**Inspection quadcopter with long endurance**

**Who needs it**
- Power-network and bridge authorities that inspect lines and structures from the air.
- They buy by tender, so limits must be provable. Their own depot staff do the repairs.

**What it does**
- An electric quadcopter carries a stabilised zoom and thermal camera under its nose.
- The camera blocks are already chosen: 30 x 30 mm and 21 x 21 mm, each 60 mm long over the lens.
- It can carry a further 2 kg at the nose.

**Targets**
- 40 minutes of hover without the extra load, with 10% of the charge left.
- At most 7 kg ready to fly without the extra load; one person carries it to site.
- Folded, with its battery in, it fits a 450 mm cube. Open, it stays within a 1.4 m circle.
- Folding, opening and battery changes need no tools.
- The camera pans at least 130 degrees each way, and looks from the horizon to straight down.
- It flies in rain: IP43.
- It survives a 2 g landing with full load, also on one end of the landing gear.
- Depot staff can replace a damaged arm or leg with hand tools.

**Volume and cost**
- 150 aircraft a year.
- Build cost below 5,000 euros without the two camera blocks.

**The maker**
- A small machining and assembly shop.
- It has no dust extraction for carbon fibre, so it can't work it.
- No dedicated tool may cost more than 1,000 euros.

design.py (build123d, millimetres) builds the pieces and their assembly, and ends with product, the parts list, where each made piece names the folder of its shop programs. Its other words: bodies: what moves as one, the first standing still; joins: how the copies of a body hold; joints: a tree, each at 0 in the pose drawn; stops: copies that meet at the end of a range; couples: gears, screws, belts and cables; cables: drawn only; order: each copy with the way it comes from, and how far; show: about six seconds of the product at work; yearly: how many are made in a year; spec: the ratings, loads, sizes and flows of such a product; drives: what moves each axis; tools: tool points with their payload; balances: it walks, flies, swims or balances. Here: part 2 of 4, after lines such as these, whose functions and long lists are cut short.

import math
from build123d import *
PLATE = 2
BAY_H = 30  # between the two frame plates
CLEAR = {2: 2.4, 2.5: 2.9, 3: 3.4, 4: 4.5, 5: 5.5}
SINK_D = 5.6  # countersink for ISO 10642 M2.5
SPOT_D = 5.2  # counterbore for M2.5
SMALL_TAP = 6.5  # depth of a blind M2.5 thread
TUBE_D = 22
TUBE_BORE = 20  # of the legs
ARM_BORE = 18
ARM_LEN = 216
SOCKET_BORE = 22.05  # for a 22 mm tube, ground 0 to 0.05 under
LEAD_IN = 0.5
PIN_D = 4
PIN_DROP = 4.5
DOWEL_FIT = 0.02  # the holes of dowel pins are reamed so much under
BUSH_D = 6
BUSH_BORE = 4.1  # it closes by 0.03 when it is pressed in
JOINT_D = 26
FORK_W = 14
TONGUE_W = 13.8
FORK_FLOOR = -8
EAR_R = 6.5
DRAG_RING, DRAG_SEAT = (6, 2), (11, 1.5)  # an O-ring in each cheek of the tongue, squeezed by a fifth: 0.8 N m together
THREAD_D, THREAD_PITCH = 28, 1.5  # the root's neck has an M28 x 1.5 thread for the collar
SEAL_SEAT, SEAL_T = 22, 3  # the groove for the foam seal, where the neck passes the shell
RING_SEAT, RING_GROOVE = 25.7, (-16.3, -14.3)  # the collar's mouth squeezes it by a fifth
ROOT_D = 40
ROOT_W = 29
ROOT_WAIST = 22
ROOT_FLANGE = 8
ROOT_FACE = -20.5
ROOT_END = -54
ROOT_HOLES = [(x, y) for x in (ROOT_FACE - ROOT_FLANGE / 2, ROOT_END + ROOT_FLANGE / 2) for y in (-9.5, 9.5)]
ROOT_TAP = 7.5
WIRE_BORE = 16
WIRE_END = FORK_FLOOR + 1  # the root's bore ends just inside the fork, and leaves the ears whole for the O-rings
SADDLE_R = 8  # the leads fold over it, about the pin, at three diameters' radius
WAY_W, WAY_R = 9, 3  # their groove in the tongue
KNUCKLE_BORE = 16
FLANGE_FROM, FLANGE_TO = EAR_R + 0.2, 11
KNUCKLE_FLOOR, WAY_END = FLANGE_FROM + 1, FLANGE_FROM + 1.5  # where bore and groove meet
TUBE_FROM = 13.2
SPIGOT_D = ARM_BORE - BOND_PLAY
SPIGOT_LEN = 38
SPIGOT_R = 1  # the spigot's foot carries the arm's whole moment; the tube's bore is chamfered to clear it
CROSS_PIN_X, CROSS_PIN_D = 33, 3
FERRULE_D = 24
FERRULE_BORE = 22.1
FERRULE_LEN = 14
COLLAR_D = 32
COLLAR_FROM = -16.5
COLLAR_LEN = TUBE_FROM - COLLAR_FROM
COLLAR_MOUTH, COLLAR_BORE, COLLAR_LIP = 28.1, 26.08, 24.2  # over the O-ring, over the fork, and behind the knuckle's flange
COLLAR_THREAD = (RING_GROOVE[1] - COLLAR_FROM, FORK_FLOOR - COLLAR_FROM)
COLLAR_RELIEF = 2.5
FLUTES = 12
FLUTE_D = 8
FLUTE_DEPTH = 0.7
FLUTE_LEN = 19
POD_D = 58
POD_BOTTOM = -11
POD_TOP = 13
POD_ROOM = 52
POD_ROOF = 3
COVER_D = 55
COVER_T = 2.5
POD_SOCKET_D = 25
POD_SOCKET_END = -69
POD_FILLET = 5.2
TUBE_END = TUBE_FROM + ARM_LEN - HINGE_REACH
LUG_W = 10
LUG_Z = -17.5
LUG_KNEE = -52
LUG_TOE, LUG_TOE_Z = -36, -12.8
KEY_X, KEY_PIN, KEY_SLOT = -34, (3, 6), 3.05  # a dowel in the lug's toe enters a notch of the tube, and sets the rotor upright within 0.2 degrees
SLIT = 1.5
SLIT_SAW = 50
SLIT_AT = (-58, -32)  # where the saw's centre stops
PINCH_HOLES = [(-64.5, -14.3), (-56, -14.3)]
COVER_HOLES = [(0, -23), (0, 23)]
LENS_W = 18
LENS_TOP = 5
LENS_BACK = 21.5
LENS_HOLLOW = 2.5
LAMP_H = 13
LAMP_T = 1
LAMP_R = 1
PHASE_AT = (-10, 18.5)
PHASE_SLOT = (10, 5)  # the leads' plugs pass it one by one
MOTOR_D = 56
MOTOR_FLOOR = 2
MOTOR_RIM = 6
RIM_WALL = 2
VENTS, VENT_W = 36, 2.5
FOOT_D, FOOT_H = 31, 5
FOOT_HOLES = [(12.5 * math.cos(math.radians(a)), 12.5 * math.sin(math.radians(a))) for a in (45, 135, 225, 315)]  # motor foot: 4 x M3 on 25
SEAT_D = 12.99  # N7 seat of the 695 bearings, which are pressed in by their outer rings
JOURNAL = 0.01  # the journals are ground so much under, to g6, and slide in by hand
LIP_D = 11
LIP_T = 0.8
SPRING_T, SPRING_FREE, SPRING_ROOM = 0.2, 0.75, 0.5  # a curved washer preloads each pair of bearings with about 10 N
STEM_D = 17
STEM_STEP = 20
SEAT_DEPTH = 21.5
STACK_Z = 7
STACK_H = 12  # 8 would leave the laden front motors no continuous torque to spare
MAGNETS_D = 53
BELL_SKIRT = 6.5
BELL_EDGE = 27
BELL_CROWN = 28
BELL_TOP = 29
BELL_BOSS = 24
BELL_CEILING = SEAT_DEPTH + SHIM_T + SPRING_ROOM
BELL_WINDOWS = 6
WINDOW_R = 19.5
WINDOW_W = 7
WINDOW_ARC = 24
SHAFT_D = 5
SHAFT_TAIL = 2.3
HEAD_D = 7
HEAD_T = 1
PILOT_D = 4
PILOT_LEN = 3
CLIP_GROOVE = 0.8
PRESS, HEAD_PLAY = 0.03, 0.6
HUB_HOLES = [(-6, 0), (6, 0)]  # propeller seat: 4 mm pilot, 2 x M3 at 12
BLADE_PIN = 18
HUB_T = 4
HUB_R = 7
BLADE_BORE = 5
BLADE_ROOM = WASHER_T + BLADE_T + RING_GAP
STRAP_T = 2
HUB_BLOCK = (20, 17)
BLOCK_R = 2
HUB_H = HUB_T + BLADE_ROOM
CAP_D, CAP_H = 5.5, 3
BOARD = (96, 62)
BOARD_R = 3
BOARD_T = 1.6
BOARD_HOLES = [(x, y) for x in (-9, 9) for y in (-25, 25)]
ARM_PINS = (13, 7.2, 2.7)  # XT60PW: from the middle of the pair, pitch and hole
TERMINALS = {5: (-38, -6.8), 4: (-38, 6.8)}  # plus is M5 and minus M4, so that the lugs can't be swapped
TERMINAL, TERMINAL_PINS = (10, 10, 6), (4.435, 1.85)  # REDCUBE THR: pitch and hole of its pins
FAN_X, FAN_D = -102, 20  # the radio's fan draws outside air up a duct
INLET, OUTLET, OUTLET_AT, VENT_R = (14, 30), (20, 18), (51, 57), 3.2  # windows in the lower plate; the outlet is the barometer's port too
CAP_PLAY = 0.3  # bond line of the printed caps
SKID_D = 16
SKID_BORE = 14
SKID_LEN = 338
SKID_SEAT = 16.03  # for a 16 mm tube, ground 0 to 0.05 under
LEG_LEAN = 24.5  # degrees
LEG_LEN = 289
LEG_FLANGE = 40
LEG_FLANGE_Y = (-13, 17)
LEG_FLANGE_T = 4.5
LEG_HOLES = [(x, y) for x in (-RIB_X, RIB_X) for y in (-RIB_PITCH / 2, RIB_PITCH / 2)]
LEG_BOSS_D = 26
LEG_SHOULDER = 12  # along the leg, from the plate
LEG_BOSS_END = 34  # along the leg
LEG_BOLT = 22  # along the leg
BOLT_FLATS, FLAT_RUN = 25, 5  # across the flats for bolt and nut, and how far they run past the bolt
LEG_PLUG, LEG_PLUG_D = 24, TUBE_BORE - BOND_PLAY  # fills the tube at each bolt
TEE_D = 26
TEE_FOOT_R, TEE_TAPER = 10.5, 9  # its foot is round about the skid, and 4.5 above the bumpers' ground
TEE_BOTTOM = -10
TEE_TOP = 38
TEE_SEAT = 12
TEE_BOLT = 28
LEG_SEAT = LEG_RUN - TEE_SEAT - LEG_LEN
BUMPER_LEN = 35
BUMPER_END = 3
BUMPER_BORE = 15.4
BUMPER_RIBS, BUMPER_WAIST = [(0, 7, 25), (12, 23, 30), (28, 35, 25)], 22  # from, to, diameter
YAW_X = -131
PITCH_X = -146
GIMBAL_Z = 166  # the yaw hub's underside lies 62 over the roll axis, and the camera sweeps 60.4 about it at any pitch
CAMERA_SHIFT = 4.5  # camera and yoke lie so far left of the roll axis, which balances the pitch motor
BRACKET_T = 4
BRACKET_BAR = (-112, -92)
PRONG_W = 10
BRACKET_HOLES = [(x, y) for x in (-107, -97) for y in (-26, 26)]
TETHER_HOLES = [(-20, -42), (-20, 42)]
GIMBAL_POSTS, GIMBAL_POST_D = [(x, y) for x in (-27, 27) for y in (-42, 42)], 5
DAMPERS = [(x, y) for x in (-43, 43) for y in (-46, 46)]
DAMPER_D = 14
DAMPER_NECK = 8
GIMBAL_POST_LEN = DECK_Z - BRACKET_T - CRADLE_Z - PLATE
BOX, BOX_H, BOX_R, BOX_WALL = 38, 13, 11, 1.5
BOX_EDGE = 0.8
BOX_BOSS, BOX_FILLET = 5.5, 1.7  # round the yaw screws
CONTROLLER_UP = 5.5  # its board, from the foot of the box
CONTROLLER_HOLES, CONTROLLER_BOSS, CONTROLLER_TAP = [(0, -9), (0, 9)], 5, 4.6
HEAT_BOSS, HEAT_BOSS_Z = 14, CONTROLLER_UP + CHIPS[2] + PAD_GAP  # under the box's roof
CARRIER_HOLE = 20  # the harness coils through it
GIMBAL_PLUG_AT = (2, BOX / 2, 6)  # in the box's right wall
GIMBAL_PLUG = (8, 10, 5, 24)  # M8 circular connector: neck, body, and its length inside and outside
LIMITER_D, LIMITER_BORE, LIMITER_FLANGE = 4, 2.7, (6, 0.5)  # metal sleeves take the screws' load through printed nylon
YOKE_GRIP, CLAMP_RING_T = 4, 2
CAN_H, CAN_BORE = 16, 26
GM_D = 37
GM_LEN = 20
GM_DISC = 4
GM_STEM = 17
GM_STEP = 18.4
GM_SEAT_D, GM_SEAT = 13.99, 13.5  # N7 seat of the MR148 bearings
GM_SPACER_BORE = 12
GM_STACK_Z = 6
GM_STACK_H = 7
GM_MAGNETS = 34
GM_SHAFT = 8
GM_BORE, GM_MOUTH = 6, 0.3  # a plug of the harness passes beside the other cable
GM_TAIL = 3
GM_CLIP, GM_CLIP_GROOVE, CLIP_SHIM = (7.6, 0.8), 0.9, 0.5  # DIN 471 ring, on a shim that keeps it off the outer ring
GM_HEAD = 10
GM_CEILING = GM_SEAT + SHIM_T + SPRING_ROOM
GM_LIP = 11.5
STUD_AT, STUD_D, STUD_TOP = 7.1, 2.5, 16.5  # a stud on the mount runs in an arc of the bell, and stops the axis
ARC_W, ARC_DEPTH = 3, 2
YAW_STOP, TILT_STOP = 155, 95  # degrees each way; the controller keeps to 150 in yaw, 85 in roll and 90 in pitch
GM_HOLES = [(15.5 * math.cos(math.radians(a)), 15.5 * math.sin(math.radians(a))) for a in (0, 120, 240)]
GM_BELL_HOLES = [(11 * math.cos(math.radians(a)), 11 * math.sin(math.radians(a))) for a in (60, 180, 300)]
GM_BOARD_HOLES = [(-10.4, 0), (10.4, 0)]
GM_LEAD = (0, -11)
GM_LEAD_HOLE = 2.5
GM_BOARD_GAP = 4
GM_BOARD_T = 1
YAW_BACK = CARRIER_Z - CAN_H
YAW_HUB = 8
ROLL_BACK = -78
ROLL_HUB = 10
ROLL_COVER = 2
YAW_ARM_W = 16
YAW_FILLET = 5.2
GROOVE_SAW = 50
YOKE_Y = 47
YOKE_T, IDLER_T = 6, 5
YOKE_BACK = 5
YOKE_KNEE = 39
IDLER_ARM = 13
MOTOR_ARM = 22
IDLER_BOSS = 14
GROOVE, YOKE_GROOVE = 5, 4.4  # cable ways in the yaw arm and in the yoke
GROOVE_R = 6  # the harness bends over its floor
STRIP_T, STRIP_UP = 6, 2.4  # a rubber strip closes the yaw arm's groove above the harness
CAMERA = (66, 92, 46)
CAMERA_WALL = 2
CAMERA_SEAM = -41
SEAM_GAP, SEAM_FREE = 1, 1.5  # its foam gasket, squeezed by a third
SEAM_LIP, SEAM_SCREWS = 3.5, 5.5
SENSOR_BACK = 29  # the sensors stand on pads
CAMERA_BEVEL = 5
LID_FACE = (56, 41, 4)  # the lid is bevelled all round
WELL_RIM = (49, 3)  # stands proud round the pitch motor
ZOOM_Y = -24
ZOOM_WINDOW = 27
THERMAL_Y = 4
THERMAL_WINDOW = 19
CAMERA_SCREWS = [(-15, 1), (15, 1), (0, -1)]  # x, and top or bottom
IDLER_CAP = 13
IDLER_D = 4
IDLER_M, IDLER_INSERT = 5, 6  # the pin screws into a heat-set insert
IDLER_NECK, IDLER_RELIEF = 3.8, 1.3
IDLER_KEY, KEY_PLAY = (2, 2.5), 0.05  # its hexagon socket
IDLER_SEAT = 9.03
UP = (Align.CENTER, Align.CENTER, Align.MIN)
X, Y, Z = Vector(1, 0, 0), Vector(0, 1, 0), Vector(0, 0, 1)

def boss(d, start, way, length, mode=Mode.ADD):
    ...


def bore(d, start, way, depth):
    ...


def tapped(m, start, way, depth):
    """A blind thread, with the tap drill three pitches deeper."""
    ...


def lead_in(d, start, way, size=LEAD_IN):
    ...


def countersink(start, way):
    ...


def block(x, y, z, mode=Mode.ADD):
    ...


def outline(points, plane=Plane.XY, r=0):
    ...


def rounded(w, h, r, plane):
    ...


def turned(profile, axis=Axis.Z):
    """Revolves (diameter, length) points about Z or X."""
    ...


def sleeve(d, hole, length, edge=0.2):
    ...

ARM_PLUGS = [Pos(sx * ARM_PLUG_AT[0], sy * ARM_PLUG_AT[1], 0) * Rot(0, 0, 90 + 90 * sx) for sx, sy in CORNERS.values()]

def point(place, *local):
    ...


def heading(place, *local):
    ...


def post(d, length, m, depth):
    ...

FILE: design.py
# ---------------------------------------------------------------- landing gear

def make_leg_socket():
    lean = Rot(LEG_LEAN, 0, 0)
    down, (inner, outer) = heading(lean, 0, 0, -1), LEG_FLANGE_Y
    heel = point(lean, 0, (inner * Y - LEG_FLANGE_T * Z).dot(heading(lean, 0, 1, 0)), -LEG_SHOULDER)
    toe = (LEG_SHOULDER - outer * down.Y) / down.Z
    with BuildPart() as part:
        block((-LEG_FLANGE / 2, LEG_FLANGE / 2), LEG_FLANGE_Y, (-LEG_FLANGE_T, 0))
        fillet(part.edges().filter_by(Axis.Z), 3)
        extrude(outline([(inner, -LEG_FLANGE_T), (outer, -LEG_FLANGE_T), (outer, toe), (heel.Y, heel.Z)], Plane.YZ), LEG_BOSS_D / 2 + 0.5, both=True)
        boss(LEG_BOSS_D, down * LEG_SHOULDER, down, LEG_BOSS_END - LEG_SHOULDER)
        bore(SOCKET_BORE, down * LEG_SEAT, down, LEG_BOSS_END)
        lead_in(SOCKET_BORE, down * LEG_BOSS_END, -down)
        bore(CLEAR[3], down * LEG_BOLT - X * LEG_BOSS_D, X, 2 * LEG_BOSS_D)
        with BuildSketch(Plane(down * (LEG_BOLT - FLAT_RUN), X, down)), GridLocations(BOLT_FLATS + 2, 1, 2, 1):
            Rectangle(2, LEG_BOSS_D)
        extrude(amount=LEG_BOSS_END, mode=Mode.SUBTRACT)
        for x, y in LEG_HOLES:
            bore(CLEAR[3], (x, y, 0), -Z, LEG_FLANGE_T)
    return part.part


def make_leg_tube():
    """z runs up from the tee's seat."""
    with BuildPart() as part:
        boss(TUBE_D, (0, 0, 0), Z, LEG_LEN)
        bore(TUBE_BORE, (0, 0, 0), Z, LEG_LEN)
        bore(CLEAR[3], (0, -TUBE_D, TEE_BOLT - TEE_SEAT), Y, 2 * TUBE_D)
        bore(CLEAR[3], (-TUBE_D, 0, LEG_LEN + LEG_SEAT - LEG_BOLT), X, 2 * TUBE_D)
    return part.part


def make_leg_plug():
    """Bonded in the tube, so that the bolt clamps through solid."""
    with BuildPart() as part:
        add(sleeve(LEG_PLUG_D, 0, LEG_PLUG, LEAD_IN))
        bore(CLEAR[3], (0, -TUBE_D, LEG_PLUG / 2), Y, 2 * TUBE_D)
    return part.part


def tee_flat_profile():
    """One side of the tee, from the screw's seat round the skid and up the flat."""
    seat, side = math.degrees(math.asin(-TEE_BOTTOM / TEE_FOOT_R)), TEE_D / 2 + 0.5
    arc = [(TEE_FOOT_R * math.cos(math.radians(a)), -TEE_FOOT_R * math.sin(math.radians(a))) for k in range(25) for a in [seat + (TEE_TAPER - seat) * k / 24]]
    return [*arc, (side, arc[-1][1] + (side - arc[-1][0]) / math.tan(math.radians(TEE_TAPER)))]


def bolt_flat_profile():
    return [(TEE_D / 2 + 0.5, TEE_BOLT - FLAT_RUN - 4), (BOLT_FLATS / 2, TEE_BOLT - FLAT_RUN), (BOLT_FLATS / 2, TEE_TOP + 1)]


def make_tee():
    r = TEE_D / 2
    with BuildPart() as part:
        turned([(0, TEE_BOTTOM), (TEE_D, TEE_BOTTOM), (TEE_D, TEE_TOP - 1), (TEE_D - 2, TEE_TOP), (SOCKET_BORE + 0.6, TEE_TOP), (SOCKET_BORE, TEE_TOP - 0.3),
            (SOCKET_BORE, TEE_SEAT), (0, TEE_SEAT)])
        for s in (-1, 1):
            side = [(s * y, z) for y, z in tee_flat_profile()]
            with BuildSketch(Plane.YZ):
                with BuildLine():
                    ThreePointArc(side[0], side[len(side) // 2], side[-2])
                    Polyline(side[-2], side[-1], (side[-1][0], TEE_BOTTOM), side[0])
                make_face()
            extrude(amount=r, both=True, mode=Mode.SUBTRACT)
            extrude(outline([(s * y, z) for y, z in [*bolt_flat_profile(), (r + 0.5, TEE_TOP + 1)]], Plane.YZ), r, both=True, mode=Mode.SUBTRACT)
        bore(SKID_SEAT, (-r, 0, 0), X, TEE_D)
        bore(CLEAR[3], (0, -r, TEE_BOLT), Y, TEE_D)
        bore(3, (0, 0, TEE_BOTTOM), Z, 5)
    return part.part


def make_skid():
    with BuildPart() as part:
        boss(SKID_D, (-SKID_LEN / 2, 0, 0), X, SKID_LEN)
        bore(SKID_BORE, (-SKID_LEN / 2, 0, 0), X, SKID_LEN)
        bore(CLEAR[3], (0, 0, 0), -Z, SKID_D)
    return part.part


def bumper_outside():
    (_, a, end_d), (b, c, rib_d), (e, f, _) = BUMPER_RIBS
    with BuildPart() as part:
        with BuildSketch(Plane.XZ) as section:
            Polygon(*[(d / 2, z) for d, z in [(0, 0), (end_d, 0), (end_d, a - 1), (BUMPER_WAIST, a + 1), (BUMPER_WAIST, b - 1), (rib_d, b + 1), (rib_d, c - 1),
                (BUMPER_WAIST, c + 1), (BUMPER_WAIST, e - 1), (end_d, e + 1), (end_d, f), (0, f)]], align=None)
            fillet(section.vertices().filter_by(lambda v: v.X > BUMPER_WAIST / 2 + 0.1), 2)
        revolve(axis=Axis.Z)
    return part.part


def make_bumper():
    with BuildPart() as part:
        add(bumper_outside())
        bore(BUMPER_BORE, (0, 0, BUMPER_END), Z, BUMPER_LEN)
    return part.part


# ---------------------------------------------------------------- arm

def root_profile():
    """The turned outside of the hinge root, from its ears inward."""
    front, rear = ROOT_FACE - ROOT_FLANGE, ROOT_END + ROOT_FLANGE
    return [(JOINT_D - 1, EAR_R), (JOINT_D, EAR_R - 0.5), (JOINT_D, FORK_FLOOR), (THREAD_D, FORK_FLOOR - 1), (THREAD_D, ROOT_FACE),
            (ROOT_D, ROOT_FACE), (ROOT_D, front), (ROOT_WAIST, front), (ROOT_WAIST, rear), (ROOT_D, rear), (ROOT_D, ROOT_END)]


def make_hinge_root():
    with BuildPart() as part:
        turned([(0, EAR_R), *root_profile(), (WIRE_BORE, ROOT_END), (WIRE_BORE, WIRE_END), (0, WIRE_END)], Axis.X)
        for d, (x0, x1) in ((RING_SEAT, RING_GROOVE), (SEAL_SEAT, (ROOT_FACE, ROOT_FACE + SEAL_T))):
            revolve(outline([(x0, d / 2), (x1, d / 2), (x1, THREAD_D), (x0, THREAD_D)], Plane.XZ), Axis.X, mode=Mode.SUBTRACT)
        for s in (-1, 1):
            block((ROOT_END, ROOT_FACE), (-ROOT_D, ROOT_D), (s * BAY_H / 2, s * ROOT_D), Mode.SUBTRACT)
            block((ROOT_END, ROOT_FACE), (s * ROOT_W / 2, s * ROOT_D), (-ROOT_D, ROOT_D), Mode.SUBTRACT)
            for x, y in ROOT_HOLES:
                tapped(3, (x, y, s * BAY_H / 2), -s * Z, ROOT_TAP)
        fork = [(FORK_FLOOR, FORK_W / 2), (EAR_R - LEAD_IN, FORK_W / 2), (EAR_R, FORK_W / 2 + LEAD_IN)]
        extrude(outline(fork + [(x, -y) for x, y in fork[::-1]]), JOINT_D, both=True, mode=Mode.SUBTRACT)
        with BuildSketch(Plane.XZ):  # the ears are rounded about the pin, so that the knuckle swings down
            with Locations((0, -PIN_DROP)):
                Rectangle(2 * EAR_R, 2 * EAR_R, align=(Align.MIN, Align.MAX))
                Circle(EAR_R - 0.05, mode=Mode.SUBTRACT)
        extrude(amount=JOINT_D, both=True, mode=Mode.SUBTRACT)
        bore(PIN_D - DOWEL_FIT, (0, -JOINT_D, -PIN_DROP), Y, 2 * JOINT_D)
    return part.part


def knuckle_profile():
    end = TUBE_FROM + SPIGOT_LEN
    return [(SPIGOT_D - 1, end), (SPIGOT_D, end - 1), (SPIGOT_D, TUBE_FROM), (FERRULE_D, TUBE_FROM), (FERRULE_D, FLANGE_TO), (JOINT_D - 0.4, FLANGE_TO),
        (JOINT_D, FLANGE_TO - 0.2), (JOINT_D, FORK_FLOOR)]


def heel_profile():
    """The tongue's heel is rounded about the pin, and runs out in its flat belly."""
    r = -FORK_FLOOR
    arc = [(-r * math.cos(math.radians(a)), -PIN_DROP - r * math.sin(math.radians(a))) for a in range(0, 91, 3)]
    return [*arc, (TUBE_FROM, arc[-1][1])]


def make_knuckle():
    """Its back meets the fork's floor when the arm is up, and its flat belly when the arm hangs. The leads lie in a round groove over the pin."""
    with BuildPart() as part:
        turned([(0, KNUCKLE_FLOOR), (KNUCKLE_BORE, KNUCKLE_FLOOR), (KNUCKLE_BORE, TUBE_FROM + SPIGOT_LEN), *knuckle_profile(), (0, FORK_FLOOR)], Axis.X)
        fillet(part.edges().filter_by(GeomType.CIRCLE).filter_by_position(Axis.X, TUBE_FROM - 0.1, TUBE_FROM + 0.1).sort_by(SortBy.RADIUS)[0], SPIGOT_R)
        for s in (-1, 1):
            block((FORK_FLOOR, FLANGE_FROM), (s * TONGUE_W / 2, s * JOINT_D), (-JOINT_D, JOINT_D), Mode.SUBTRACT)
            bore(DRAG_SEAT[0], (0, s * TONGUE_W / 2, -PIN_DROP), -s * Y, DRAG_SEAT[1])
        heel = heel_profile()
        with BuildSketch(Plane.XZ):
            with BuildLine():
                ThreePointArc(heel[0], heel[len(heel) // 2], heel[-2])
                Polyline(heel[-2], heel[-1], (TUBE_FROM, -JOINT_D), (FORK_FLOOR, -JOINT_D), heel[0])
            make_face()
        extrude(amount=JOINT_D, both=True, mode=Mode.SUBTRACT)
        way = rounded(WAY_W, JOINT_D, WAY_R, Plane((0, 0, SADDLE_R - PIN_DROP + JOINT_D / 2), Y, X))
        extrude(way, WAY_END, mode=Mode.SUBTRACT)
        revolve(way, Axis((0, 0, -PIN_DROP), -Y), 90, mode=Mode.SUBTRACT)
        bore(BUSH_D, (0, -JOINT_D, -PIN_DROP), Y, 2 * JOINT_D)
        bore(CROSS_PIN_D - DOWEL_FIT, (CROSS_PIN_X, -JOINT_D, 0), Y, 2 * JOINT_D)
    return part.part


def make_hinge_bush():
    return sleeve(BUSH_D + PRESS, BUSH_BORE, TONGUE_W)


def make_lock_collar():
    """A union nut: it sleeves the fork and screws onto the root, and its lip draws the knuckle's back onto the fork's floor."""
    (start, end), lip = COLLAR_THREAD, FLANGE_TO - COLLAR_FROM
    relief = end + COLLAR_RELIEF
    with BuildPart() as part:
        turned([(COLLAR_MOUTH + 1, 0), (COLLAR_MOUTH, 0.7), (COLLAR_MOUTH, start), (THREAD_D, start), (THREAD_D, end), (COLLAR_MOUTH, end), (COLLAR_MOUTH, relief),
            (COLLAR_BORE + 0.4, relief), (COLLAR_BORE, relief + 0.8), (COLLAR_BORE, lip), (COLLAR_LIP, lip), (COLLAR_LIP, COLLAR_LEN), (COLLAR_D - 3, COLLAR_LEN),
            (COLLAR_D, COLLAR_LEN - 3), (COLLAR_D, 0.4), (COLLAR_D - 0.8, 0)])
        with PolarLocations(COLLAR_D / 2 - FLUTE_DEPTH + FLUTE_D / 2, FLUTES):
            Cylinder(FLUTE_D / 2, FLUTE_LEN, align=UP, mode=Mode.SUBTRACT)
    return part.part


def make_ferrule():
    return sleeve(FERRULE_D, FERRULE_BORE, FERRULE_LEN)


def key_notch():
    """The notch for the pod's dowel, with its lead-in; x from the tube's hinge end."""
    half, end = KEY_SLOT / 2, ARM_LEN - TUBE_END + KEY_X - LEAD_IN
    side = [(end, half), (ARM_LEN - LEAD_IN, half), (ARM_LEN, half + LEAD_IN), (ARM_LEN + KEY_SLOT, half + LEAD_IN)]
    with BuildSketch() as sketch:
        with BuildLine():
            Polyline(*side, *[(x, -y) for x, y in side[::-1]])
            ThreePointArc((end, -half), (end - half, 0), (end, half))
        make_face()
    return sketch.sketch


def make_arm_tube():
    with BuildPart() as part:
        boss(TUBE_D, (0, 0, 0), X, ARM_LEN)
        bore(ARM_BORE, (0, 0, 0), X, ARM_LEN)
        lead_in(ARM_BORE, (0, 0, 0), X, SPIGOT_R)
        bore(CROSS_PIN_D, (CROSS_PIN_X - TUBE_FROM, -TUBE_D, 0), Y, 2 * TUBE_D)
        extrude(key_notch(), TUBE_D, dir=-Z, mode=Mode.SUBTRACT)
    return part.part


def phase_slot():
    with BuildSketch() as sketch:
        with Locations(PHASE_AT):
            SlotOverall(*PHASE_SLOT)
    return sketch.sketch


def lug_profile():
    """The underside of the pinch lug, from the pod to its knee."""
    return [(-POD_D / 2 - 1, LUG_TOE_Z), (LUG_TOE, LUG_TOE_Z), (LUG_KNEE, LUG_Z)]

def make_pod():
    r, pad = POD_D / 2, -POD_D / 2 - 1
    with BuildPart() as part:
        with BuildSketch(Plane.XY.offset(POD_BOTTOM)) as plan:
            Circle(r)
            Rectangle(-pad, POD_SOCKET_D + 1, align=(Align.MAX, Align.CENTER))
            fillet(plan.vertices().filter_by(lambda v: pad + 1 < v.X < 0), POD_FILLET)
        extrude(amount=POD_TOP - POD_BOTTOM)
        with BuildSketch(Plane.YZ.offset(POD_SOCKET_END)) as socket:
            Circle(POD_SOCKET_D / 2)
            Rectangle(LUG_W, -LUG_Z, align=(Align.CENTER, Align.MAX))
            fillet(socket.vertices().filter_by(lambda v: LUG_Z + 1 < v.Y < -1), POD_FILLET)
        extrude(amount=pad - POD_SOCKET_END)
        extrude(outline([*lug_profile(), (pad, LUG_Z)], Plane.XZ), LUG_W, both=True, mode=Mode.SUBTRACT)
        bore(SOCKET_BORE, (POD_SOCKET_END, 0, 0), X, TUBE_END - POD_SOCKET_END)
        lead_in(SOCKET_BORE, (POD_SOCKET_END, 0, 0), X)
        bore(WIRE_BORE, (TUBE_END, 0, 0), X, 8)
        bore(KEY_PIN[0] - DOWEL_FIT, (KEY_X, 0, 0), -Z, -LUG_Z)
        with BuildSketch(Plane.XZ):
            with Locations((SLIT_AT[0] - SLIT_SAW / 2, SLIT_AT[1])):
                SlotCenterToCenter(SLIT_SAW, SLIT_SAW)
        extrude(amount=SLIT / 2, both=True, mode=Mode.SUBTRACT)
        for x, z in PINCH_HOLES:
            bore(CLEAR[2.5], (x, 0, z), -Y, LUG_W / 2)
            bore(SPOT_D, (x, -LUG_W / 2, z), -Y, 2)
            bore(2.5, (x, 0, z), Y, LUG_W)
        with BuildSketch(Plane.XY.offset(POD_BOTTOM)) as room:
            Circle(POD_ROOM / 2)
            with Locations(*COVER_HOLES):
                Circle(3.8, mode=Mode.SUBTRACT)
            fillet(room.vertices().filter_by(lambda v: 0.1 < abs(v.X) < 10), 4.2)
        extrude(amount=POD_TOP - POD_ROOF - POD_BOTTOM, mode=Mode.SUBTRACT)
        bore(COVER_D, (0, 0, POD_BOTTOM), Z, COVER_T)
        block((LENS_BACK, r), (-LENS_W / 2, LENS_W / 2), (POD_BOTTOM, LENS_TOP), Mode.SUBTRACT)
        for x, y in COVER_HOLES:
            tapped(2.5, (x, y, POD_BOTTOM + COVER_T), Z, SMALL_TAP)
        for x, y in FOOT_HOLES:
            bore(CLEAR[3], (x, y, POD_TOP), -Z, POD_ROOF)
        bore(LIP_D, (0, 0, POD_TOP), -Z, POD_ROOF)
        extrude(phase_slot(), POD_TOP, mode=Mode.SUBTRACT)
    return part.part


def make_pod_cover():
    with BuildPart() as part:
        boss(COVER_D - 0.6, (0, 0, 0), Z, COVER_T)
        block((LENS_BACK - 0.3, POD_D), (-LENS_W / 2 - 0.3, LENS_W / 2 + 0.3), (0, COVER_T), Mode.SUBTRACT)
        for x, y in COVER_HOLES:
            bore(CLEAR[2.5], (x, y, 0), Z, COVER_T)
            countersink((x, y, 0), Z)
    return part.part


def make_lens():
    half = LENS_W / 2 - 0.05
    front = math.sqrt((POD_D / 2) ** 2 - half ** 2)
    with BuildPart() as part:
        with BuildSketch():
            with BuildLine():
                ThreePointArc((front, -half), (POD_D / 2, 0), (front, half))
                Polyline((front, half), (LENS_BACK, half), (LENS_BACK, half - 1.5))
                ThreePointArc((LENS_BACK, half - 1.5), (LENS_BACK + LENS_HOLLOW, 0), (LENS_BACK, 1.5 - half))
                Polyline((LENS_BACK, 1.5 - half), (LENS_BACK, -half), (front, -half))
            make_face()
        extrude(amount=LENS_TOP - POD_BOTTOM)
        block((LENS_BACK, LENS_BACK + LENS_HOLLOW + 1), (-half, half), (0, COVER_T))
    return part.part


def make_lamp_board():
    with BuildPart() as part:
        extrude(rounded(LENS_W, LAMP_H, LAMP_R, Plane.XY), LAMP_T)
    return part.part


# ---------------------------------------------------------------- rotor

def make_motor_base():
    top = SEAT_DEPTH + LIP_T
    with BuildPart() as part:
        turned([(SEAT_D + 0.4, 0), (MOTOR_D - 1.6, 0), (MOTOR_D, 0.8), (MOTOR_D, MOTOR_RIM), (MOTOR_D - 2 * RIM_WALL, MOTOR_RIM), (MOTOR_D - 2 * RIM_WALL, MOTOR_FLOOR),
            (FOOT_D, MOTOR_FLOOR), (FOOT_D, FOOT_H),
                (STEM_STEP, FOOT_H), (STEM_STEP, STACK_Z), (STEM_D, STACK_Z), (STEM_D, top - 0.4), (STEM_D - 0.8, top), (LIP_D, top), (LIP_D, SEAT_DEPTH),
                (SEAT_D, SEAT_DEPTH), (SEAT_D, 0.2)])
        with BuildSketch(Plane.XY.offset(MOTOR_FLOOR)):
            with PolarLocations(MOTOR_D / 2 - RIM_WALL / 2, VENTS):
                Rectangle(2 * RIM_WALL, VENT_W)
        extrude(amount=MOTOR_RIM, mode=Mode.SUBTRACT)
        for x, y in FOOT_HOLES:
            bore(3, (x, y, 0), Z, FOOT_H)
        extrude(phase_slot(), MOTOR_FLOOR, mode=Mode.SUBTRACT)
    return part.part


def bell_inside():
    seat = STACK_Z + STACK_H
    return [(MAGNETS_D + 0.7, BELL_SKIRT), (MAGNETS_D + 0.1, BELL_SKIRT + 0.3), (MAGNETS_D + 0.1, seat), (MAGNETS_D - 2, seat), (MAGNETS_D - 2, BELL_CEILING),
        (SHAFT_D, BELL_CEILING)]


def bell_outside():
    return [(BELL_BOSS - 0.6, BELL_TOP), (BELL_BOSS, BELL_TOP - 0.3), (BELL_BOSS, BELL_CROWN), (MOTOR_D - 3, BELL_EDGE), (MOTOR_D, BELL_EDGE - 1.5),
        (MOTOR_D, BELL_SKIRT)]


def make_motor_bell():
    """With its magnets and shaft, it is balanced with putty inside the rim."""
    with BuildPart() as part:
        turned([*bell_inside(), (SHAFT_D, BELL_TOP - HEAD_T), (HEAD_D + HEAD_PLAY, BELL_TOP - HEAD_T), (HEAD_D + HEAD_PLAY, BELL_TOP), *bell_outside()])
        with BuildSketch(Plane.XY.offset(BELL_CEILING)):
            for window in range(BELL_WINDOWS):
                SlotArc(Edge.make_circle(WINDOW_R, start_angle=360 / BELL_WINDOWS * (window + 0.5) - WINDOW_ARC / 2,
                    end_angle=360 / BELL_WINDOWS * (window + 0.5) + WINDOW_ARC / 2), WINDOW_W)
        extrude(amount=BELL_TOP, dir=Z, mode=Mode.SUBTRACT)
        for x, y in HUB_HOLES:
            bore(3, (x, y, BELL_CEILING), Z, BELL_TOP)
    return part.part


def shaft_profile(d, tail, groove, ceiling, top, head):
    """From the tail to the head: the clip's groove (diameter, from, to), the bearings' seat, and the press seat in the bell."""
    seat, (neck, start, end) = d - JOURNAL, groove
    return [(d - 0.6, -tail), (seat, 0.3 - tail), (seat, start), (neck, start), (neck, end), (seat, end), (seat, ceiling - 0.5), (d + PRESS, ceiling),
        (d + PRESS, top - HEAD_T), (head, top - HEAD_T), (head, top)]


def make_motor_shaft():
    with BuildPart() as part:
        turned([(0, -SHAFT_TAIL), *shaft_profile(SHAFT_D, SHAFT_TAIL, (SHAFT_D - 1, -CLIP_GROOVE, 0), BELL_CEILING, BELL_TOP, HEAD_D), (PILOT_D - 0.04, BELL_TOP),
            (PILOT_D - 0.04, BELL_TOP + PILOT_LEN - 0.3), (PILOT_D - 0.64, BELL_TOP + PILOT_LEN), (0, BELL_TOP + PILOT_LEN)])
        fillet(part.edges().filter_by(GeomType.CIRCLE).filter_by_position(Axis.Z, BELL_TOP, BELL_TOP).sort_by(SortBy.RADIUS)[0], LEAD_IN)
    return part.part


def make_motor_spacer():
    return sleeve(SEAT_D - 0.1, LIP_D, SEAT_DEPTH - 2 * BEARINGS["695"][2])


def hub_outline():
    """Two round ends for the blades' pins, on a waist as wide as the block."""
    x, y = (v / 2 for v in HUB_BLOCK)
    reach = Vector(x, y - BLADE_PIN)
    end = BLADE_PIN * Y + (reach.normalized() * HUB_R).rotate(Axis.Z, math.degrees(math.acos(HUB_R / reach.length)))
    with BuildSketch() as plan:
        with BuildLine():
            for s in (-1, 1):
                Polyline((s * end.X, end.Y), (s * x, y), (s * x, -y), (s * end.X, -end.Y))
                ThreePointArc((end.X, s * end.Y), (0, s * (BLADE_PIN + HUB_R)), (-end.X, s * end.Y))
        make_face()
    return plan.sketch


def make_propeller_hub():
    with BuildPart() as part:
        extrude(hub_outline(), HUB_T, dir=Z)
        extrude(rounded(*HUB_BLOCK, BLOCK_R, Plane.XY), HUB_H)
        with Locations(*HUB_HOLES):
            Hole(CLEAR[3] / 2)
        with Locations((0, 0)):
            Hole(PILOT_D / 2)
        lead_in(PILOT_D, (0, 0, 0), Z)
        with Locations((0, BLADE_PIN), (0, -BLADE_PIN)):
            Hole(3 / 2)
    return part.part


def make_blade_bush():
    """The blade turns on it, and the screw clamps it between hub and strap."""
    return sleeve(BLADE_BORE - 0.1, 3.1, BLADE_ROOM, 0.1)


def make_propeller_strap():
    with BuildPart() as part:
        extrude(hub_outline(), STRAP_T, dir=Z)
        boss(CAP_D, (0, 0, STRAP_T), Z, CAP_H)
        chamfer(part.edges().sort_by(Axis.Z)[-1], 1)
        with Locations(*HUB_HOLES, (0, BLADE_PIN), (0, -BLADE_PIN)):
            Hole(CLEAR[3] / 2)
    return part.part


# ---------------------------------------------------------------- gimbal

def make_nose_bracket():
    """x from the yaw axis."""
    (front, rear), (x, y) = (v - YAW_X for v in BRACKET_BAR), GIMBAL_POSTS[-1]
    half = [(rear, y - 10), (x + 6, y + PRONG_W / 2), (-x - 5, y + PRONG_W / 2), (-x - 5, y - PRONG_W / 2), (front - 8, y - PRONG_W / 2), (front, y - PRONG_W / 2 - 8)]
    with BuildPart() as part:
        extrude(outline(half + [(a, -b) for a, b in half[::-1]], r=4), BRACKET_T, dir=Z)
        with Locations(*[(a - YAW_X, b) for a, b in BRACKET_HOLES]):
            Hole(3 / 2)
        with Locations(*TETHER_HOLES):
            Hole(2.5 / 2)
        extrude(rounded(*INLET, VENT_R, Plane((FAN_X - YAW_X, 0, 0))), BRACKET_T, mode=Mode.SUBTRACT)
        for a, b in GIMBAL_POSTS:
            bore(CLEAR[2.5], (a, b, 0), Z, BRACKET_T)
            countersink((a, b, BRACKET_T), -Z)
    return part.part


def make_gimbal_post():
    return post(GIMBAL_POST_D, GIMBAL_POST_LEN, 2.5, SMALL_TAP)


def spider(hub_d, eyes=()):
    """A round hub with an arm and an eye for each damper."""
    with BuildSketch() as plan:
        Circle(hub_d / 2)
        for x, y in DAMPERS:
            with Locations((x / 2, y / 2)):
                Rectangle(math.hypot(x, y), 7, rotation=math.degrees(math.atan2(y, x)))
        with Locations(*DAMPERS):
            Circle(DAMPER_D / 2)
        for x, y in eyes:
            foot = Vector(math.copysign(DAMPERS[0][0], x), math.copysign(DAMPERS[0][1], y)).normalized()
            foot *= foot.dot(Vector(x, y))
            with Locations((foot + Vector(x, y)) / 2):
                SlotCenterToCenter((Vector(x, y) - foot).length, 6.8, rotation=math.degrees(math.atan2(y - foot.Y, x - foot.X)))
    return plan.sketch


def make_damper_cradle():
    """The fixed plate under the dampers."""
    with BuildPart() as part:
        extrude(spider(GM_D + 16, GIMBAL_POSTS), PLATE, dir=Z)
        bore(GM_D + 6, (0, 0, 0), Z, PLATE)
        with Locations(*DAMPERS):
            Hole(DAMPER_NECK / 2)
        with Locations(*GIMBAL_POSTS):
            Hole(CLEAR[2.5] / 2)
    return part.part


def make_damper_carrier():
    """The plate that sits on the dampers and carries the gimbal."""
    with BuildPart() as part:
        extrude(spider(GM_D + 5), PLATE, dir=Z)
        bore(CARRIER_HOLE, (0, 0, 0), Z, PLATE)
        with Locations(*DAMPERS):
            Hole(DAMPER_NECK / 2)
        with Locations(*GM_HOLES):
            Hole(CLEAR[2.5] / 2)
    return part.part


def box_room():
    """The inside of the control box, between the bosses of the yaw screws."""
    half = BOX / 2 - BOX_WALL
    with BuildSketch() as room:
        RectangleRounded(2 * half, 2 * half, BOX_R - BOX_WALL)
        for x, y in GM_HOLES:
            out = Vector(1, 0) if abs(y) < 1 else Vector(0, math.copysign(1, y))
            with Locations(Vector(x, y) + out * BOX_BOSS):
                SlotCenterToCenter(2 * BOX_BOSS, BOX_BOSS, rotation=90 * out.Y, mode=Mode.SUBTRACT)
        offset(amount=-BOX_FILLET)
        offset(amount=BOX_FILLET)
    return room.sketch


def heat_boss():
    """A round pad for the controller's chips, drawn out to the bosses of its two screws."""
    r, small, reach = HEAT_BOSS / 2, CONTROLLER_BOSS / 2, CONTROLLER_HOLES[1][1]
    normal = Vector(1, 0).rotate(Axis.Z, math.degrees(math.asin((r - small) / reach)))
    (a, b, _), (c, d, _) = normal * r, Y * reach + normal * small
    with BuildSketch() as plan:
        with BuildLine():
            for s in (-1, 1):
                ThreePointArc((s * a, -b), (s * r, 0), (s * a, b))
                ThreePointArc((-c, s * d), (0, s * (reach + small)), (c, s * d))
                for t in (-1, 1):
                    Line((s * a, t * b), (s * c, t * d))
        make_face()
    return plan.sketch


def make_control_box():
    """It is the controller's heat sink: at 1.5 W the chips stay about 30 K over still air, and 15 K in flight."""
    with BuildPart() as part:
        extrude(rounded(BOX, BOX, BOX_R, Plane.XY), BOX_H)
        chamfer(part.edges().group_by(Axis.Z)[-1], BOX_EDGE)
        extrude(box_room(), BOX_H - BOX_WALL, dir=Z, mode=Mode.SUBTRACT)
        extrude(Pos(0, 0, HEAT_BOSS_Z) * heat_boss(), BOX_H - BOX_WALL - HEAT_BOSS_Z, dir=Z)
        for x, y in GM_HOLES:
            bore(CLEAR[2.5], (x, y, 0), Z, BOX_H)
        for x, y in CONTROLLER_HOLES:
            boss(CONTROLLER_BOSS, (x, y, CONTROLLER_UP), Z, HEAT_BOSS_Z - CONTROLLER_UP)
            tapped(2, (x, y, CONTROLLER_UP), Z, CONTROLLER_TAP)
        bore(GIMBAL_PLUG[0] + 0.3, GIMBAL_PLUG_AT, -Y, BOX_WALL)
    return part.part


def limiter_profile():
    """From the foot to the flange, on which the screw's head bears."""
    flange, thick = LIMITER_FLANGE
    return [(LIMITER_D - 0.4, 0), (LIMITER_D, 0.2), (LIMITER_D, YOKE_GRIP - thick), (flange, YOKE_GRIP - thick), (flange, YOKE_GRIP)]


def make_yoke_sleeve():
    with BuildPart() as part:
        turned([(LIMITER_BORE, 0), *limiter_profile(), (LIMITER_BORE, YOKE_GRIP)])
    return part.part


def motor_ring(high):
    with BuildPart() as part:
        add(sleeve(GM_D, CAN_BORE, high, 0.3))
        with Locations(*GM_HOLES):
            Hole(CLEAR[2.5] / 2)
    return part.part


def make_yaw_can():
    return motor_ring(CAN_H)


def make_clamp_ring():
    """Spreads the load of the pitch motor's screws over the whole floor of the camera's well."""
    return motor_ring(CLAMP_RING_T)


def make_gimbal_mount():
    top = GM_SEAT + LIP_T
    with BuildPart() as part:
        turned([(GM_SEAT_D + 0.4, 0), (GM_D - 0.6, 0), (GM_D, 0.3), (GM_D, GM_DISC), (GM_STEP, GM_DISC), (GM_STEP, GM_STACK_Z), (GM_STEM, GM_STACK_Z), (GM_STEM, top),
            (GM_LIP, top), (GM_LIP, GM_SEAT), (GM_SEAT_D, GM_SEAT), (GM_SEAT_D, 0.2)])
        boss(STUD_D, (STUD_AT, 0, top), Z, STUD_TOP - top)
        for holes, d in ((GM_HOLES, 2.5), (GM_BOARD_HOLES, 2), ([GM_LEAD], GM_LEAD_HOLE)):
            for x, y in holes:
                bore(d, (x, y, 0), Z, GM_DISC)
    return part.part


def gimbal_bell_inside():
    skirt, seat = GM_DISC + 0.4, GM_STACK_Z + GM_STACK_H
    return [(GM_MAGNETS + 0.7, skirt), (GM_MAGNETS + 0.1, skirt + 0.3), (GM_MAGNETS + 0.1, seat), (GM_MAGNETS - 2, seat), (GM_MAGNETS - 2, GM_CEILING),
        (GM_SHAFT, GM_CEILING)]


def arc_end(stop):
    """The angle at which the arc's middle line ends, so that the stud meets its round end at the stop."""
    return stop - math.degrees((ARC_W - STUD_D) / 2 / STUD_AT)


def stopped_bell(stop):
    with BuildPart() as part:
        turned([*gimbal_bell_inside(), (GM_SHAFT, GM_LEN - HEAD_T), (GM_HEAD + HEAD_PLAY, GM_LEN - HEAD_T), (GM_HEAD + HEAD_PLAY, GM_LEN), (GM_D - 0.8, GM_LEN),
            (GM_D, GM_LEN - 0.4), (GM_D, GM_DISC + 0.4)])
        with BuildSketch(Plane.XY.offset(GM_CEILING)):
            SlotArc(Edge.make_circle(STUD_AT, start_angle=-arc_end(stop), end_angle=arc_end(stop)), ARC_W)
        extrude(amount=ARC_DEPTH, dir=Z, mode=Mode.SUBTRACT)
        for x, y in GM_BELL_HOLES:
            bore(2.5, (x, y, GM_CEILING), Z, GM_LEN)
    return part.part


def make_gimbal_bell():
    return stopped_bell(TILT_STOP)


def make_yaw_bell():
    return stopped_bell(YAW_STOP)


GM_GROOVE = (GM_CLIP[0], -CLIP_SHIM - GM_CLIP_GROOVE, -CLIP_SHIM)


def make_gimbal_shaft():
    mouth = GM_BORE + 2 * GM_MOUTH
    with BuildPart() as part:
        turned([(GM_BORE, GM_MOUTH - GM_TAIL), (mouth, -GM_TAIL), *shaft_profile(GM_SHAFT, GM_TAIL, GM_GROOVE, GM_CEILING, GM_LEN, GM_HEAD), (mouth, GM_LEN),
            (GM_BORE, GM_LEN - GM_MOUTH)])
    return part.part


def make_gimbal_spacer():
    return sleeve(GM_SEAT_D - 0.1, GM_SPACER_BORE, GM_SEAT - 2 * BEARINGS["MR148"][2])


YAW_TOP = YAW_BACK - GM_LEN - GIMBAL_Z
ROLL_FACE = ROLL_BACK - YAW_X + ROLL_HUB
YAW_ARM_BACK = [(0, YAW_TOP - 1), (34, YAW_TOP - 1), (ROLL_FACE, 32.5), (ROLL_FACE, 10)]
YAW_ARM_BELLY = [(ROLL_BACK - YAW_X, 10), (ROLL_BACK - YAW_X, 33), (30, YAW_TOP - YAW_HUB), (0, YAW_TOP - YAW_HUB)]
GROOVE_X = ROLL_BACK - YAW_X + GM_BOARD_GAP + GM_BOARD_T  # the groove opens into the roll hub behind the axis board
YAW_GROOVE = [(0, YAW_TOP - 5.5), (32, YAW_TOP - 5.5), (GROOVE_X, 32), (GROOVE_X, 10)]


def groove_saw_profile():
    """Where the saw's centre starts and ends, as it cuts the cable's groove along the yaw arm's back."""
    (x0, z0), *_, (x1, z1) = YAW_GROOVE
    return [(x0, z0 + GROOVE_SAW / 2), (x1 + GROOVE_SAW / 2, z1)]


def hub_plan(plane):
    """A round hub, blended into the arm that leaves it along the plane's x."""
    with BuildSketch(plane) as plan:
        Circle(GM_D / 2)
        Rectangle(GM_D / 2 + YAW_FILLET, YAW_ARM_W, align=(Align.MIN, Align.CENTER))
        fillet(plan.vertices().filter_by(lambda v: 1 < v.X < GM_D / 2 - 0.1), YAW_FILLET)
    return plan.sketch


def make_yaw_arm():
    """The origin is where the yaw and roll axes cross."""
    back, (start, end) = ROLL_BACK - YAW_X, groove_saw_profile()
    with BuildPart() as part:
        extrude(outline(YAW_ARM_BACK + YAW_ARM_BELLY, Plane.XZ), YAW_ARM_W / 2, both=True)
        fillet(part.edges().filter_by(Axis.Y).filter_by(lambda e: e.center().X > 20 and e.center().Z > 20), 6)
        extrude(hub_plan(Plane.XY.offset(YAW_TOP - YAW_HUB)), YAW_ARM_BACK[0][1] - YAW_TOP + YAW_HUB)
        extrude(hub_plan(Plane((back, 0, 0), Z, X)), ROLL_HUB)
        boss(GM_D, (0, 0, YAW_TOP), -Z, YAW_HUB)
        bore(CAN_BORE, (back, 0, 0), X, ROLL_HUB)
        with BuildSketch(Plane.XZ) as groove:
            Polygon(*YAW_GROOVE, end, (end[0], start[1]), start, align=None)
            fillet(groove.vertices().filter_by(lambda v: min(math.dist((v.X, v.Y), corner) for corner in YAW_GROOVE[1:3]) < 0.1), GROOVE_R)
        extrude(amount=GROOVE / 2, both=True, mode=Mode.SUBTRACT)
        for x, z in (start, end):
            bore(GROOVE_SAW, (x, -GROOVE / 2, z), Y, GROOVE)
        for x, y in GM_BELL_HOLES:
            bore(CLEAR[2.5], (x, y, YAW_TOP), -Z, YAW_HUB)
            countersink((x, y, YAW_TOP - YAW_HUB), Z)
        for x, y in GM_HOLES:
            bore(CLEAR[2.5], (back, x, y), X, ROLL_HUB)
    return part.part


def over_groove(up):
    """A line so far above the floor of the yaw arm's groove, from the yaw hub to the roll hub's bore."""
    _, (x1, z1), (x2, z2), _ = YAW_GROOVE
    slope = math.atan2(z1 - z2, x2 - x1)
    return [(GM_D / 2 - 4, z1 + up), (x1 + up * math.tan(slope / 2), z1 + up), (x2 + up, z2 + up * math.tan(math.pi / 4 - slope / 2)), (x2 + up, CAN_BORE / 2)]


def make_groove_strip():
    """Flat: x and y are the yaw arm's x and z. It is pressed into the groove, and closes both hubs against rain."""
    r, (_, knee, heel, _) = GM_D / 2, YAW_ARM_BACK
    with BuildPart() as part:
        with BuildSketch() as plan:
            Polygon(*over_groove(STRIP_UP), (ROLL_FACE, CAN_BORE / 2), heel, knee, (r, knee[1]), (r, YAW_TOP), (r - 4, YAW_TOP), align=None)
            fillet(plan.vertices().filter_by(lambda v: min(math.dist((v.X, v.Y), corner) for corner in (knee, heel)) < 0.1), 6)
        extrude(amount=STRIP_T, dir=Z)
    return part.part


def make_roll_cover():
    with BuildPart() as part:
        turned([(0, 0), (GM_D, 0), (GM_D, ROLL_COVER - 0.6), (GM_D - 1.2, ROLL_COVER), (0, ROLL_COVER)])
        with Locations(*GM_HOLES):
            Hole(CLEAR[2.5] / 2)
    return part.part


YOKE_FACE = ROLL_BACK - GM_LEN - PITCH_X


def make_yoke():
    """The origin is the camera's middle; the roll axis lies to its right."""
    inner, outer, idler = YOKE_FACE - YOKE_BACK, YOKE_Y + YOKE_T, YOKE_Y + IDLER_T
    arm = lambda s, y: [(YOKE_FACE, s * 23), (YOKE_KNEE + 4, s * y), (0, s * y), (0, s * YOKE_Y), (YOKE_KNEE, s * YOKE_Y), (inner, s * 22)]
    web = [(-idler, IDLER_ARM / 2), (-YOKE_Y, IDLER_ARM / 2), (CAMERA_SHIFT, GM_D / 2 - 0.5), (YOKE_Y, MOTOR_ARM / 2), (outer, MOTOR_ARM / 2)]
    nylon, mouth = YOKE_GRIP - LIMITER_FLANGE[1], CAMERA_SHIFT - GM_BORE / 2
    with BuildPart() as part:
        extrude(outline(arm(1, outer) + arm(-1, idler)[::-1]), GM_D / 2, both=True)
        extrude(outline(web + [(y, -z) for y, z in web[::-1]], Plane.YZ), YOKE_FACE, both=True, mode=Mode.INTERSECT)
        boss(GM_D, (inner, CAMERA_SHIFT, 0), X, YOKE_BACK)
        boss(GM_D, (0, YOKE_Y, 0), Y, YOKE_T)
        boss(IDLER_BOSS, (0, -YOKE_Y, 0), -Y, IDLER_T)
        bore(IDLER_INSERT, (0, -YOKE_Y, 0), -Y, IDLER_T)
        extrude(outline([(YOKE_FACE, mouth), (YOKE_FACE, CAMERA_SHIFT + 8), (inner + 3, 22), (YOKE_KNEE + 2.5, YOKE_Y + 2), (YOKE_KNEE - 1, YOKE_Y + 4.5),
            (-GM_BORE / 2, YOKE_Y + 4.5), (-GM_BORE / 2, mouth)]), YOKE_GROOVE / 2, both=True, mode=Mode.SUBTRACT)
        for x, y in GM_BELL_HOLES:
            for face, way, thick in ((Vector(YOKE_FACE, CAMERA_SHIFT + x, y), -X, YOKE_BACK), (Vector(x, YOKE_Y, y), Y, YOKE_T)):
                bore(LIMITER_D + 0.2, face, way, thick)
                bore(LIMITER_FLANGE[0] + 0.6, face + way * nylon, way, thick - nylon)
    return part.part


def pitch_pin_profile():
    """From the tip: the journal, which slides in the bearing, the thread for the yoke's insert, and the cap."""
    tip = YOKE_Y + IDLER_T - CAMERA[1] / 2 + BEARINGS["684"][2] + 0.3
    return [(IDLER_D - 0.6, tip), (IDLER_D - JOURNAL, tip - 0.3), (IDLER_D - JOURNAL, IDLER_T + 0.5), (IDLER_M, IDLER_T), (IDLER_M, IDLER_RELIEF),
        (IDLER_NECK, IDLER_RELIEF), (IDLER_NECK, 0), (IDLER_CAP, 0)]


def make_pitch_pin():
    profile = pitch_pin_profile()
    with BuildPart() as part:
        turned([(0, profile[0][1]), *profile, (IDLER_CAP, -0.6), (IDLER_CAP - 0.8, -1), (0, -1)])
        with BuildSketch(Plane.XY.offset(-1)):
            RegularPolygon((IDLER_KEY[0] + KEY_PLAY) / 2, 6, major_radius=False)
        extrude(amount=IDLER_KEY[1], mode=Mode.SUBTRACT)
        bore(IDLER_KEY[0], (0, 0, -1), Z, IDLER_KEY[1] + 0.5)
    return part.part


def camera_section(inset, plane):
    return rounded(CAMERA[0] - 2 * inset, CAMERA[2] - 2 * inset, 4 - inset * 0.7, plane)


def camera_band(outer, inner, plane):
    """The wall of the camera between two insets, as a sketch."""
    return camera_section(outer, plane) - camera_section(inner, plane)


def camera_body(inset):
    x, y, z = (v / 2 - inset for v in CAMERA)
    bevel = CAMERA_BEVEL - inset / 2
    with BuildPart() as part:
        extrude(camera_section(inset, Plane.XZ), y, both=True)
        extrude(outline([(-x, -y), (x - bevel, -y), (x, bevel - y), (x, y - bevel), (x - bevel, y), (-x, y)]), z, both=True, mode=Mode.INTERSECT)
    return part.part


def camera_window(y, d):
    """A hood with a seat for the glass, and the sensor's pad and screw holes in the back wall."""
    front = -CAMERA[0] / 2
    boss(d + 4, (front + 1, y, 0), -X, 3)
    bore(d + 0.6, (front - 2, y, 0), X, 2.5)
    bore(d - 3, (front, y, 0), X, CAMERA_WALL)
    block((SENSOR_BACK, -front - 1), (y - 8, y + 8), (-10, 10))
    for z in (-7, 7):
        bore(CLEAR[2], (-front, y, z), -X, -front - SENSOR_BACK)


def make_camera_case():
    """Holds both sensors, the heavier on the left, and has the well for the pitch motor on the right."""
    side, well = CAMERA[1] / 2, YOKE_Y - GM_LEN
    with BuildPart() as part:
        add(camera_body(0))
        add(camera_body(CAMERA_WALL), mode=Mode.SUBTRACT)
        block((-side, side), (-side, CAMERA_SEAM + SEAM_GAP), (-side, side), Mode.SUBTRACT)
        boss(GM_D + 5.4, (0, well - CAMERA_WALL, 0), Y, side - well + CAMERA_WALL)
        boss(WELL_RIM[0], (0, side, 0), -Y, WELL_RIM[1])
        bore(GM_D + 2, (0, well, 0), Y, GM_LEN)
        bore(CAN_BORE, (0, well, 0), -Y, CAMERA_WALL)
        for x, z in GM_HOLES:
            bore(CLEAR[2.5], (x, well, z), -Y, CAMERA_WALL)
        camera_window(ZOOM_Y, ZOOM_WINDOW)
        camera_window(THERMAL_Y, THERMAL_WINDOW)
        for x, s in CAMERA_SCREWS:
            bore(2.6, (x, CAMERA_SEAM + SEAM_SCREWS, s * CAMERA[2] / 2), -s * Z, CAMERA_WALL)
    return part.part


def make_camera_lid():
    """The camera's left end, with the seat of the idler bearing, and a lip behind the gasket."""
    side, inside, seam = CAMERA[1] / 2, CAMERA[2] / 2 - CAMERA_WALL, Plane((0, CAMERA_SEAM, 0), X, Y)
    face = Plane((0, -side, 0), X, Y)
    with BuildPart() as part:
        loft([camera_section(0, seam), rounded(*LID_FACE, face)], ruled=True)
        loft([camera_section(SEAM_LIP, seam), rounded(LID_FACE[0] - 1, LID_FACE[1] - 2, 2, face.offset(CAMERA_WALL))], ruled=True, mode=Mode.SUBTRACT)
        extrude(camera_band(CAMERA_WALL + CAP_PLAY, SEAM_LIP, seam), SEAM_LIP, dir=Y)
        for x, s in CAMERA_SCREWS:
            block((x - 5, x + 5), (CAMERA_WALL - side, CAMERA_SEAM), (s * (inside - 4.6), s * inside))
            block((x - 5, x + 5), (CAMERA_SEAM, CAMERA_SEAM + SEAM_SCREWS + 4), (s * (inside - 4.6), s * (inside - 0.05)))
            bore(1.75, (x, CAMERA_SEAM + SEAM_SCREWS, s * inside), -s * Z, 5)
        boss(14, (0, -side, 0), Y, 6)
        bore(IDLER_SEAT, (0, -side, 0), Y, BEARINGS["684"][2])  # 684 bearing, bonded
        bore(7, (0, -side, 0), Y, 5)
    return part.part


def make_camera_gasket():
    with BuildPart() as part:
        extrude(camera_band(0, CAMERA_WALL, Plane.XY), SEAM_FREE, dir=Z)
    return part.part


def terminal_pins():
    pitch = TERMINAL_PINS[0]
    return [(i * pitch, j * pitch) for i in (-1, 0, 1) for j in (-1, 0, 1)]


def make_power_board():
    x, pitch, d = ARM_PINS
    with BuildPart() as part:
        extrude(rounded(*BOARD, BOARD_R, Plane.XY), BOARD_T)
        with Locations(*BOARD_HOLES):
            Hole(3.2 / 2)
        with Locations(*ARM_PLUGS), Locations((x, -pitch / 2), (x, pitch / 2)):
            Hole(d / 2)
        with Locations(*TERMINALS.values()), Locations(*terminal_pins()):
            Hole(TERMINAL_PINS[1] / 2)
    return part.part


# ---------------------------------------------------------------- bought parts

BEARINGS = {"695": (5, 13, 4, 7.6), "MR148": (8, 14, 4, 9.8), "684": (4, 9, 4, 5.6)}  # bore, outside, width, inner ring
HEADS = {"ISO7380": {2.5: (4.7, 1.4, 1.5), 3: (5.7, 1.65, 2), 4: (7.6, 2.2, 2.5), 5: (9.5, 2.75, 3)},
    "ISO4762": {2: (3.8, 2, 1.5), 2.5: (4.5, 2.5, 2), 3: (5.5, 3, 2.5)},
    "ISO10642": {2.5: (SINK_D, 1.55, 1.5)}, "TAPPING": {2.2: (4.2, 1.8, 1.5)}}  # across, high, key
SCREWS = {  # those that go into metal are set with threadlocker
    "Root screw": ("ISO7380", 3, 8), "Post screw": ("ISO7380", 3, 8), "Deck screw": ("ISO7380", 3, 6), "Shell screw": ("ISO7380", 3, 12),
    "Board screw": ("ISO7380", 3, 12), "Nose screw": ("ISO7380", 3, 8), "Plus screw": ("ISO7380", 5, 6), "Minus screw": ("ISO7380", 4, 6),
    "Leg screw": ("ISO4762", 3, 12), "Rib screw": ("ISO7380", 3, 8), "Tray screw": ("ISO7380", 3, 10), "Controller screw": ("ISO4762", 2, 5),
    "Motor screw": ("ISO7380", 3, 8), "Hub screw": ("ISO7380", 3, 16), "Blade screw": ("ISO7380", 3, 12), "Pinch screw": ("ISO4762", 2.5, 10),
    "Cover screw": ("ISO10642", 2.5, 8), "Plug screw": ("TAPPING", 2.2, 6.5), "Tether screw": ("ISO7380", 2.5, 4),
    "Leg bolt": ("ISO4762", 3, 30), "Skid screw": ("ISO7380", 3, 5), "Small screw": ("ISO7380", 2.5, 6), "Bracket screw": ("ISO10642", 2.5, 8),
    "Yaw screw": ("ISO4762", 2.5, 35), "Pitch screw": ("ISO7380", 2.5, 8),
    "Roll screw": ("ISO7380", 2.5, 16), "Bell screw": ("ISO10642", 2.5, 12), "Yoke screw": ("ISO7380", 2.5, 8), "Encoder screw": ("ISO4762", 2, 8),
    "Sensor screw": ("ISO4762", 2, 8),
    "Camera screw": ("TAPPING", 2.2, 6.5), "Puck screw": ("TAPPING", 2.2, 9.5),
}


def make_screw(kind, m, length):
    across, high, key = HEADS[kind][m]
    heads = {"ISO4762": [(m, 0), (across, 0), (across, high - 0.2), (across - 0.4, high), (0, high)], "ISO10642": [(m, -high), (across, 0), (0, 0)]}
    head = heads.get(kind, [(m, 0), (across, 0), (across, high * 0.2), (across * 0.8, high * 0.7), (across * 0.45, high), (0, high)])
    with BuildPart() as part:
        turned([(0, -length), (m * 0.76, -length), (m, m * 0.12 - length), *head])
        with BuildSketch(Plane.XY.offset(head[-1][1])):
            RegularPolygon(key / 2, 6, major_radius=False)
        extrude(amount=-0.6 * high, mode=Mode.SUBTRACT)
    return part.part


def make_nut(flats, hole, high, ring=0):
    with BuildPart() as part:
        with BuildSketch():
            RegularPolygon(flats / 2, 6, major_radius=False)
        extrude(amount=high)
        if ring:
            boss(flats - 0.4, (0, 0, high), Z, ring)
        bore(hole, (0, 0, 0), Z, high + ring)
    return part.part

def make_ring(d, hole, high):
    with BuildPart() as part:
        turned([(hole, 0), (d, 0), (d, high), (hole, high)])
    return part.part


def raceway(kind, play=0.0):
    _, _, width, ring = BEARINGS[kind]
    return [(ring + play - 2 * deep, width / 2 + z) for deep, z in ((0, -0.8), (0.4, -0.4), (0.4, 0.4), (0, 0.8))]


def make_inner_ring(kind):
    hole, _, width, ring = BEARINGS[kind]
    with BuildPart() as part:
        turned([(hole, 0), (ring, 0), *raceway(kind), (ring, width), (hole, width)])
    return part.part


def make_outer_ring(kind):
    _, d, width, ring = BEARINGS[kind]
    with BuildPart() as part:
        turned([(d - 0.4, 0), (d, 0.2), (d, width - 0.2), (d - 0.4, width), (d - 2, width), (d - 2, width - 0.3), (ring + 0.1, width - 0.3), *raceway(kind, 0.1)[::-1],
            (ring + 0.1, 0.3), (d - 2, 0.3), (d - 2, 0)])
    return part.part


def make_insert():
    with BuildPart() as part:
        turned([(IDLER_M, 0), (IDLER_INSERT, 0), (IDLER_INSERT, -IDLER_T), (IDLER_M, -IDLER_T)])
    return part.part


def make_o_ring(hole, cord):
    with BuildPart() as part:
        Torus((hole + cord) / 2, cord / 2)
    return part.part


def make_clip(groove, d, thick=0.7):
    with BuildPart() as part:
        add(make_ring(d, groove, thick))
        block((0, d), (-0.42 * groove, 0.42 * groove), (0, thick), Mode.SUBTRACT)
    return part.part


def make_circlip(groove, thick):
    with BuildPart() as part:
        with BuildSketch():
            with Locations((-0.3, 0)):
                Circle(groove / 2 + 1.2)
            with Locations((groove / 2 + 1.5, -1.9), (groove / 2 + 1.5, 1.9)):
                Circle(1.4)
                Circle(0.6, mode=Mode.SUBTRACT)
            Circle(groove / 2, mode=Mode.SUBTRACT)
            Rectangle(groove, 1.2, align=(Align.MIN, Align.CENTER), mode=Mode.SUBTRACT)
        extrude(amount=thick)
    return part.part


def make_spring_washer(d, hole, thick):
    """A curved washer, pressed down from its free height to the room that the shim leaves."""
    r, rise = d / 2, SPRING_ROOM - thick
    with BuildPart() as part:
        with BuildSketch(Plane.XZ):
            with BuildLine():
                for z in (0, thick):
                    ThreePointArc((-r - 0.1, z), (0, z + rise), (r + 0.1, z))
                for x in (-r - 0.1, r + 0.1):
                    Line((x, 0), (x, thick))
            make_face()
        extrude(amount=d, both=True)
        add(make_ring(d, hole, SPRING_FREE), mode=Mode.INTERSECT)
    return part.part
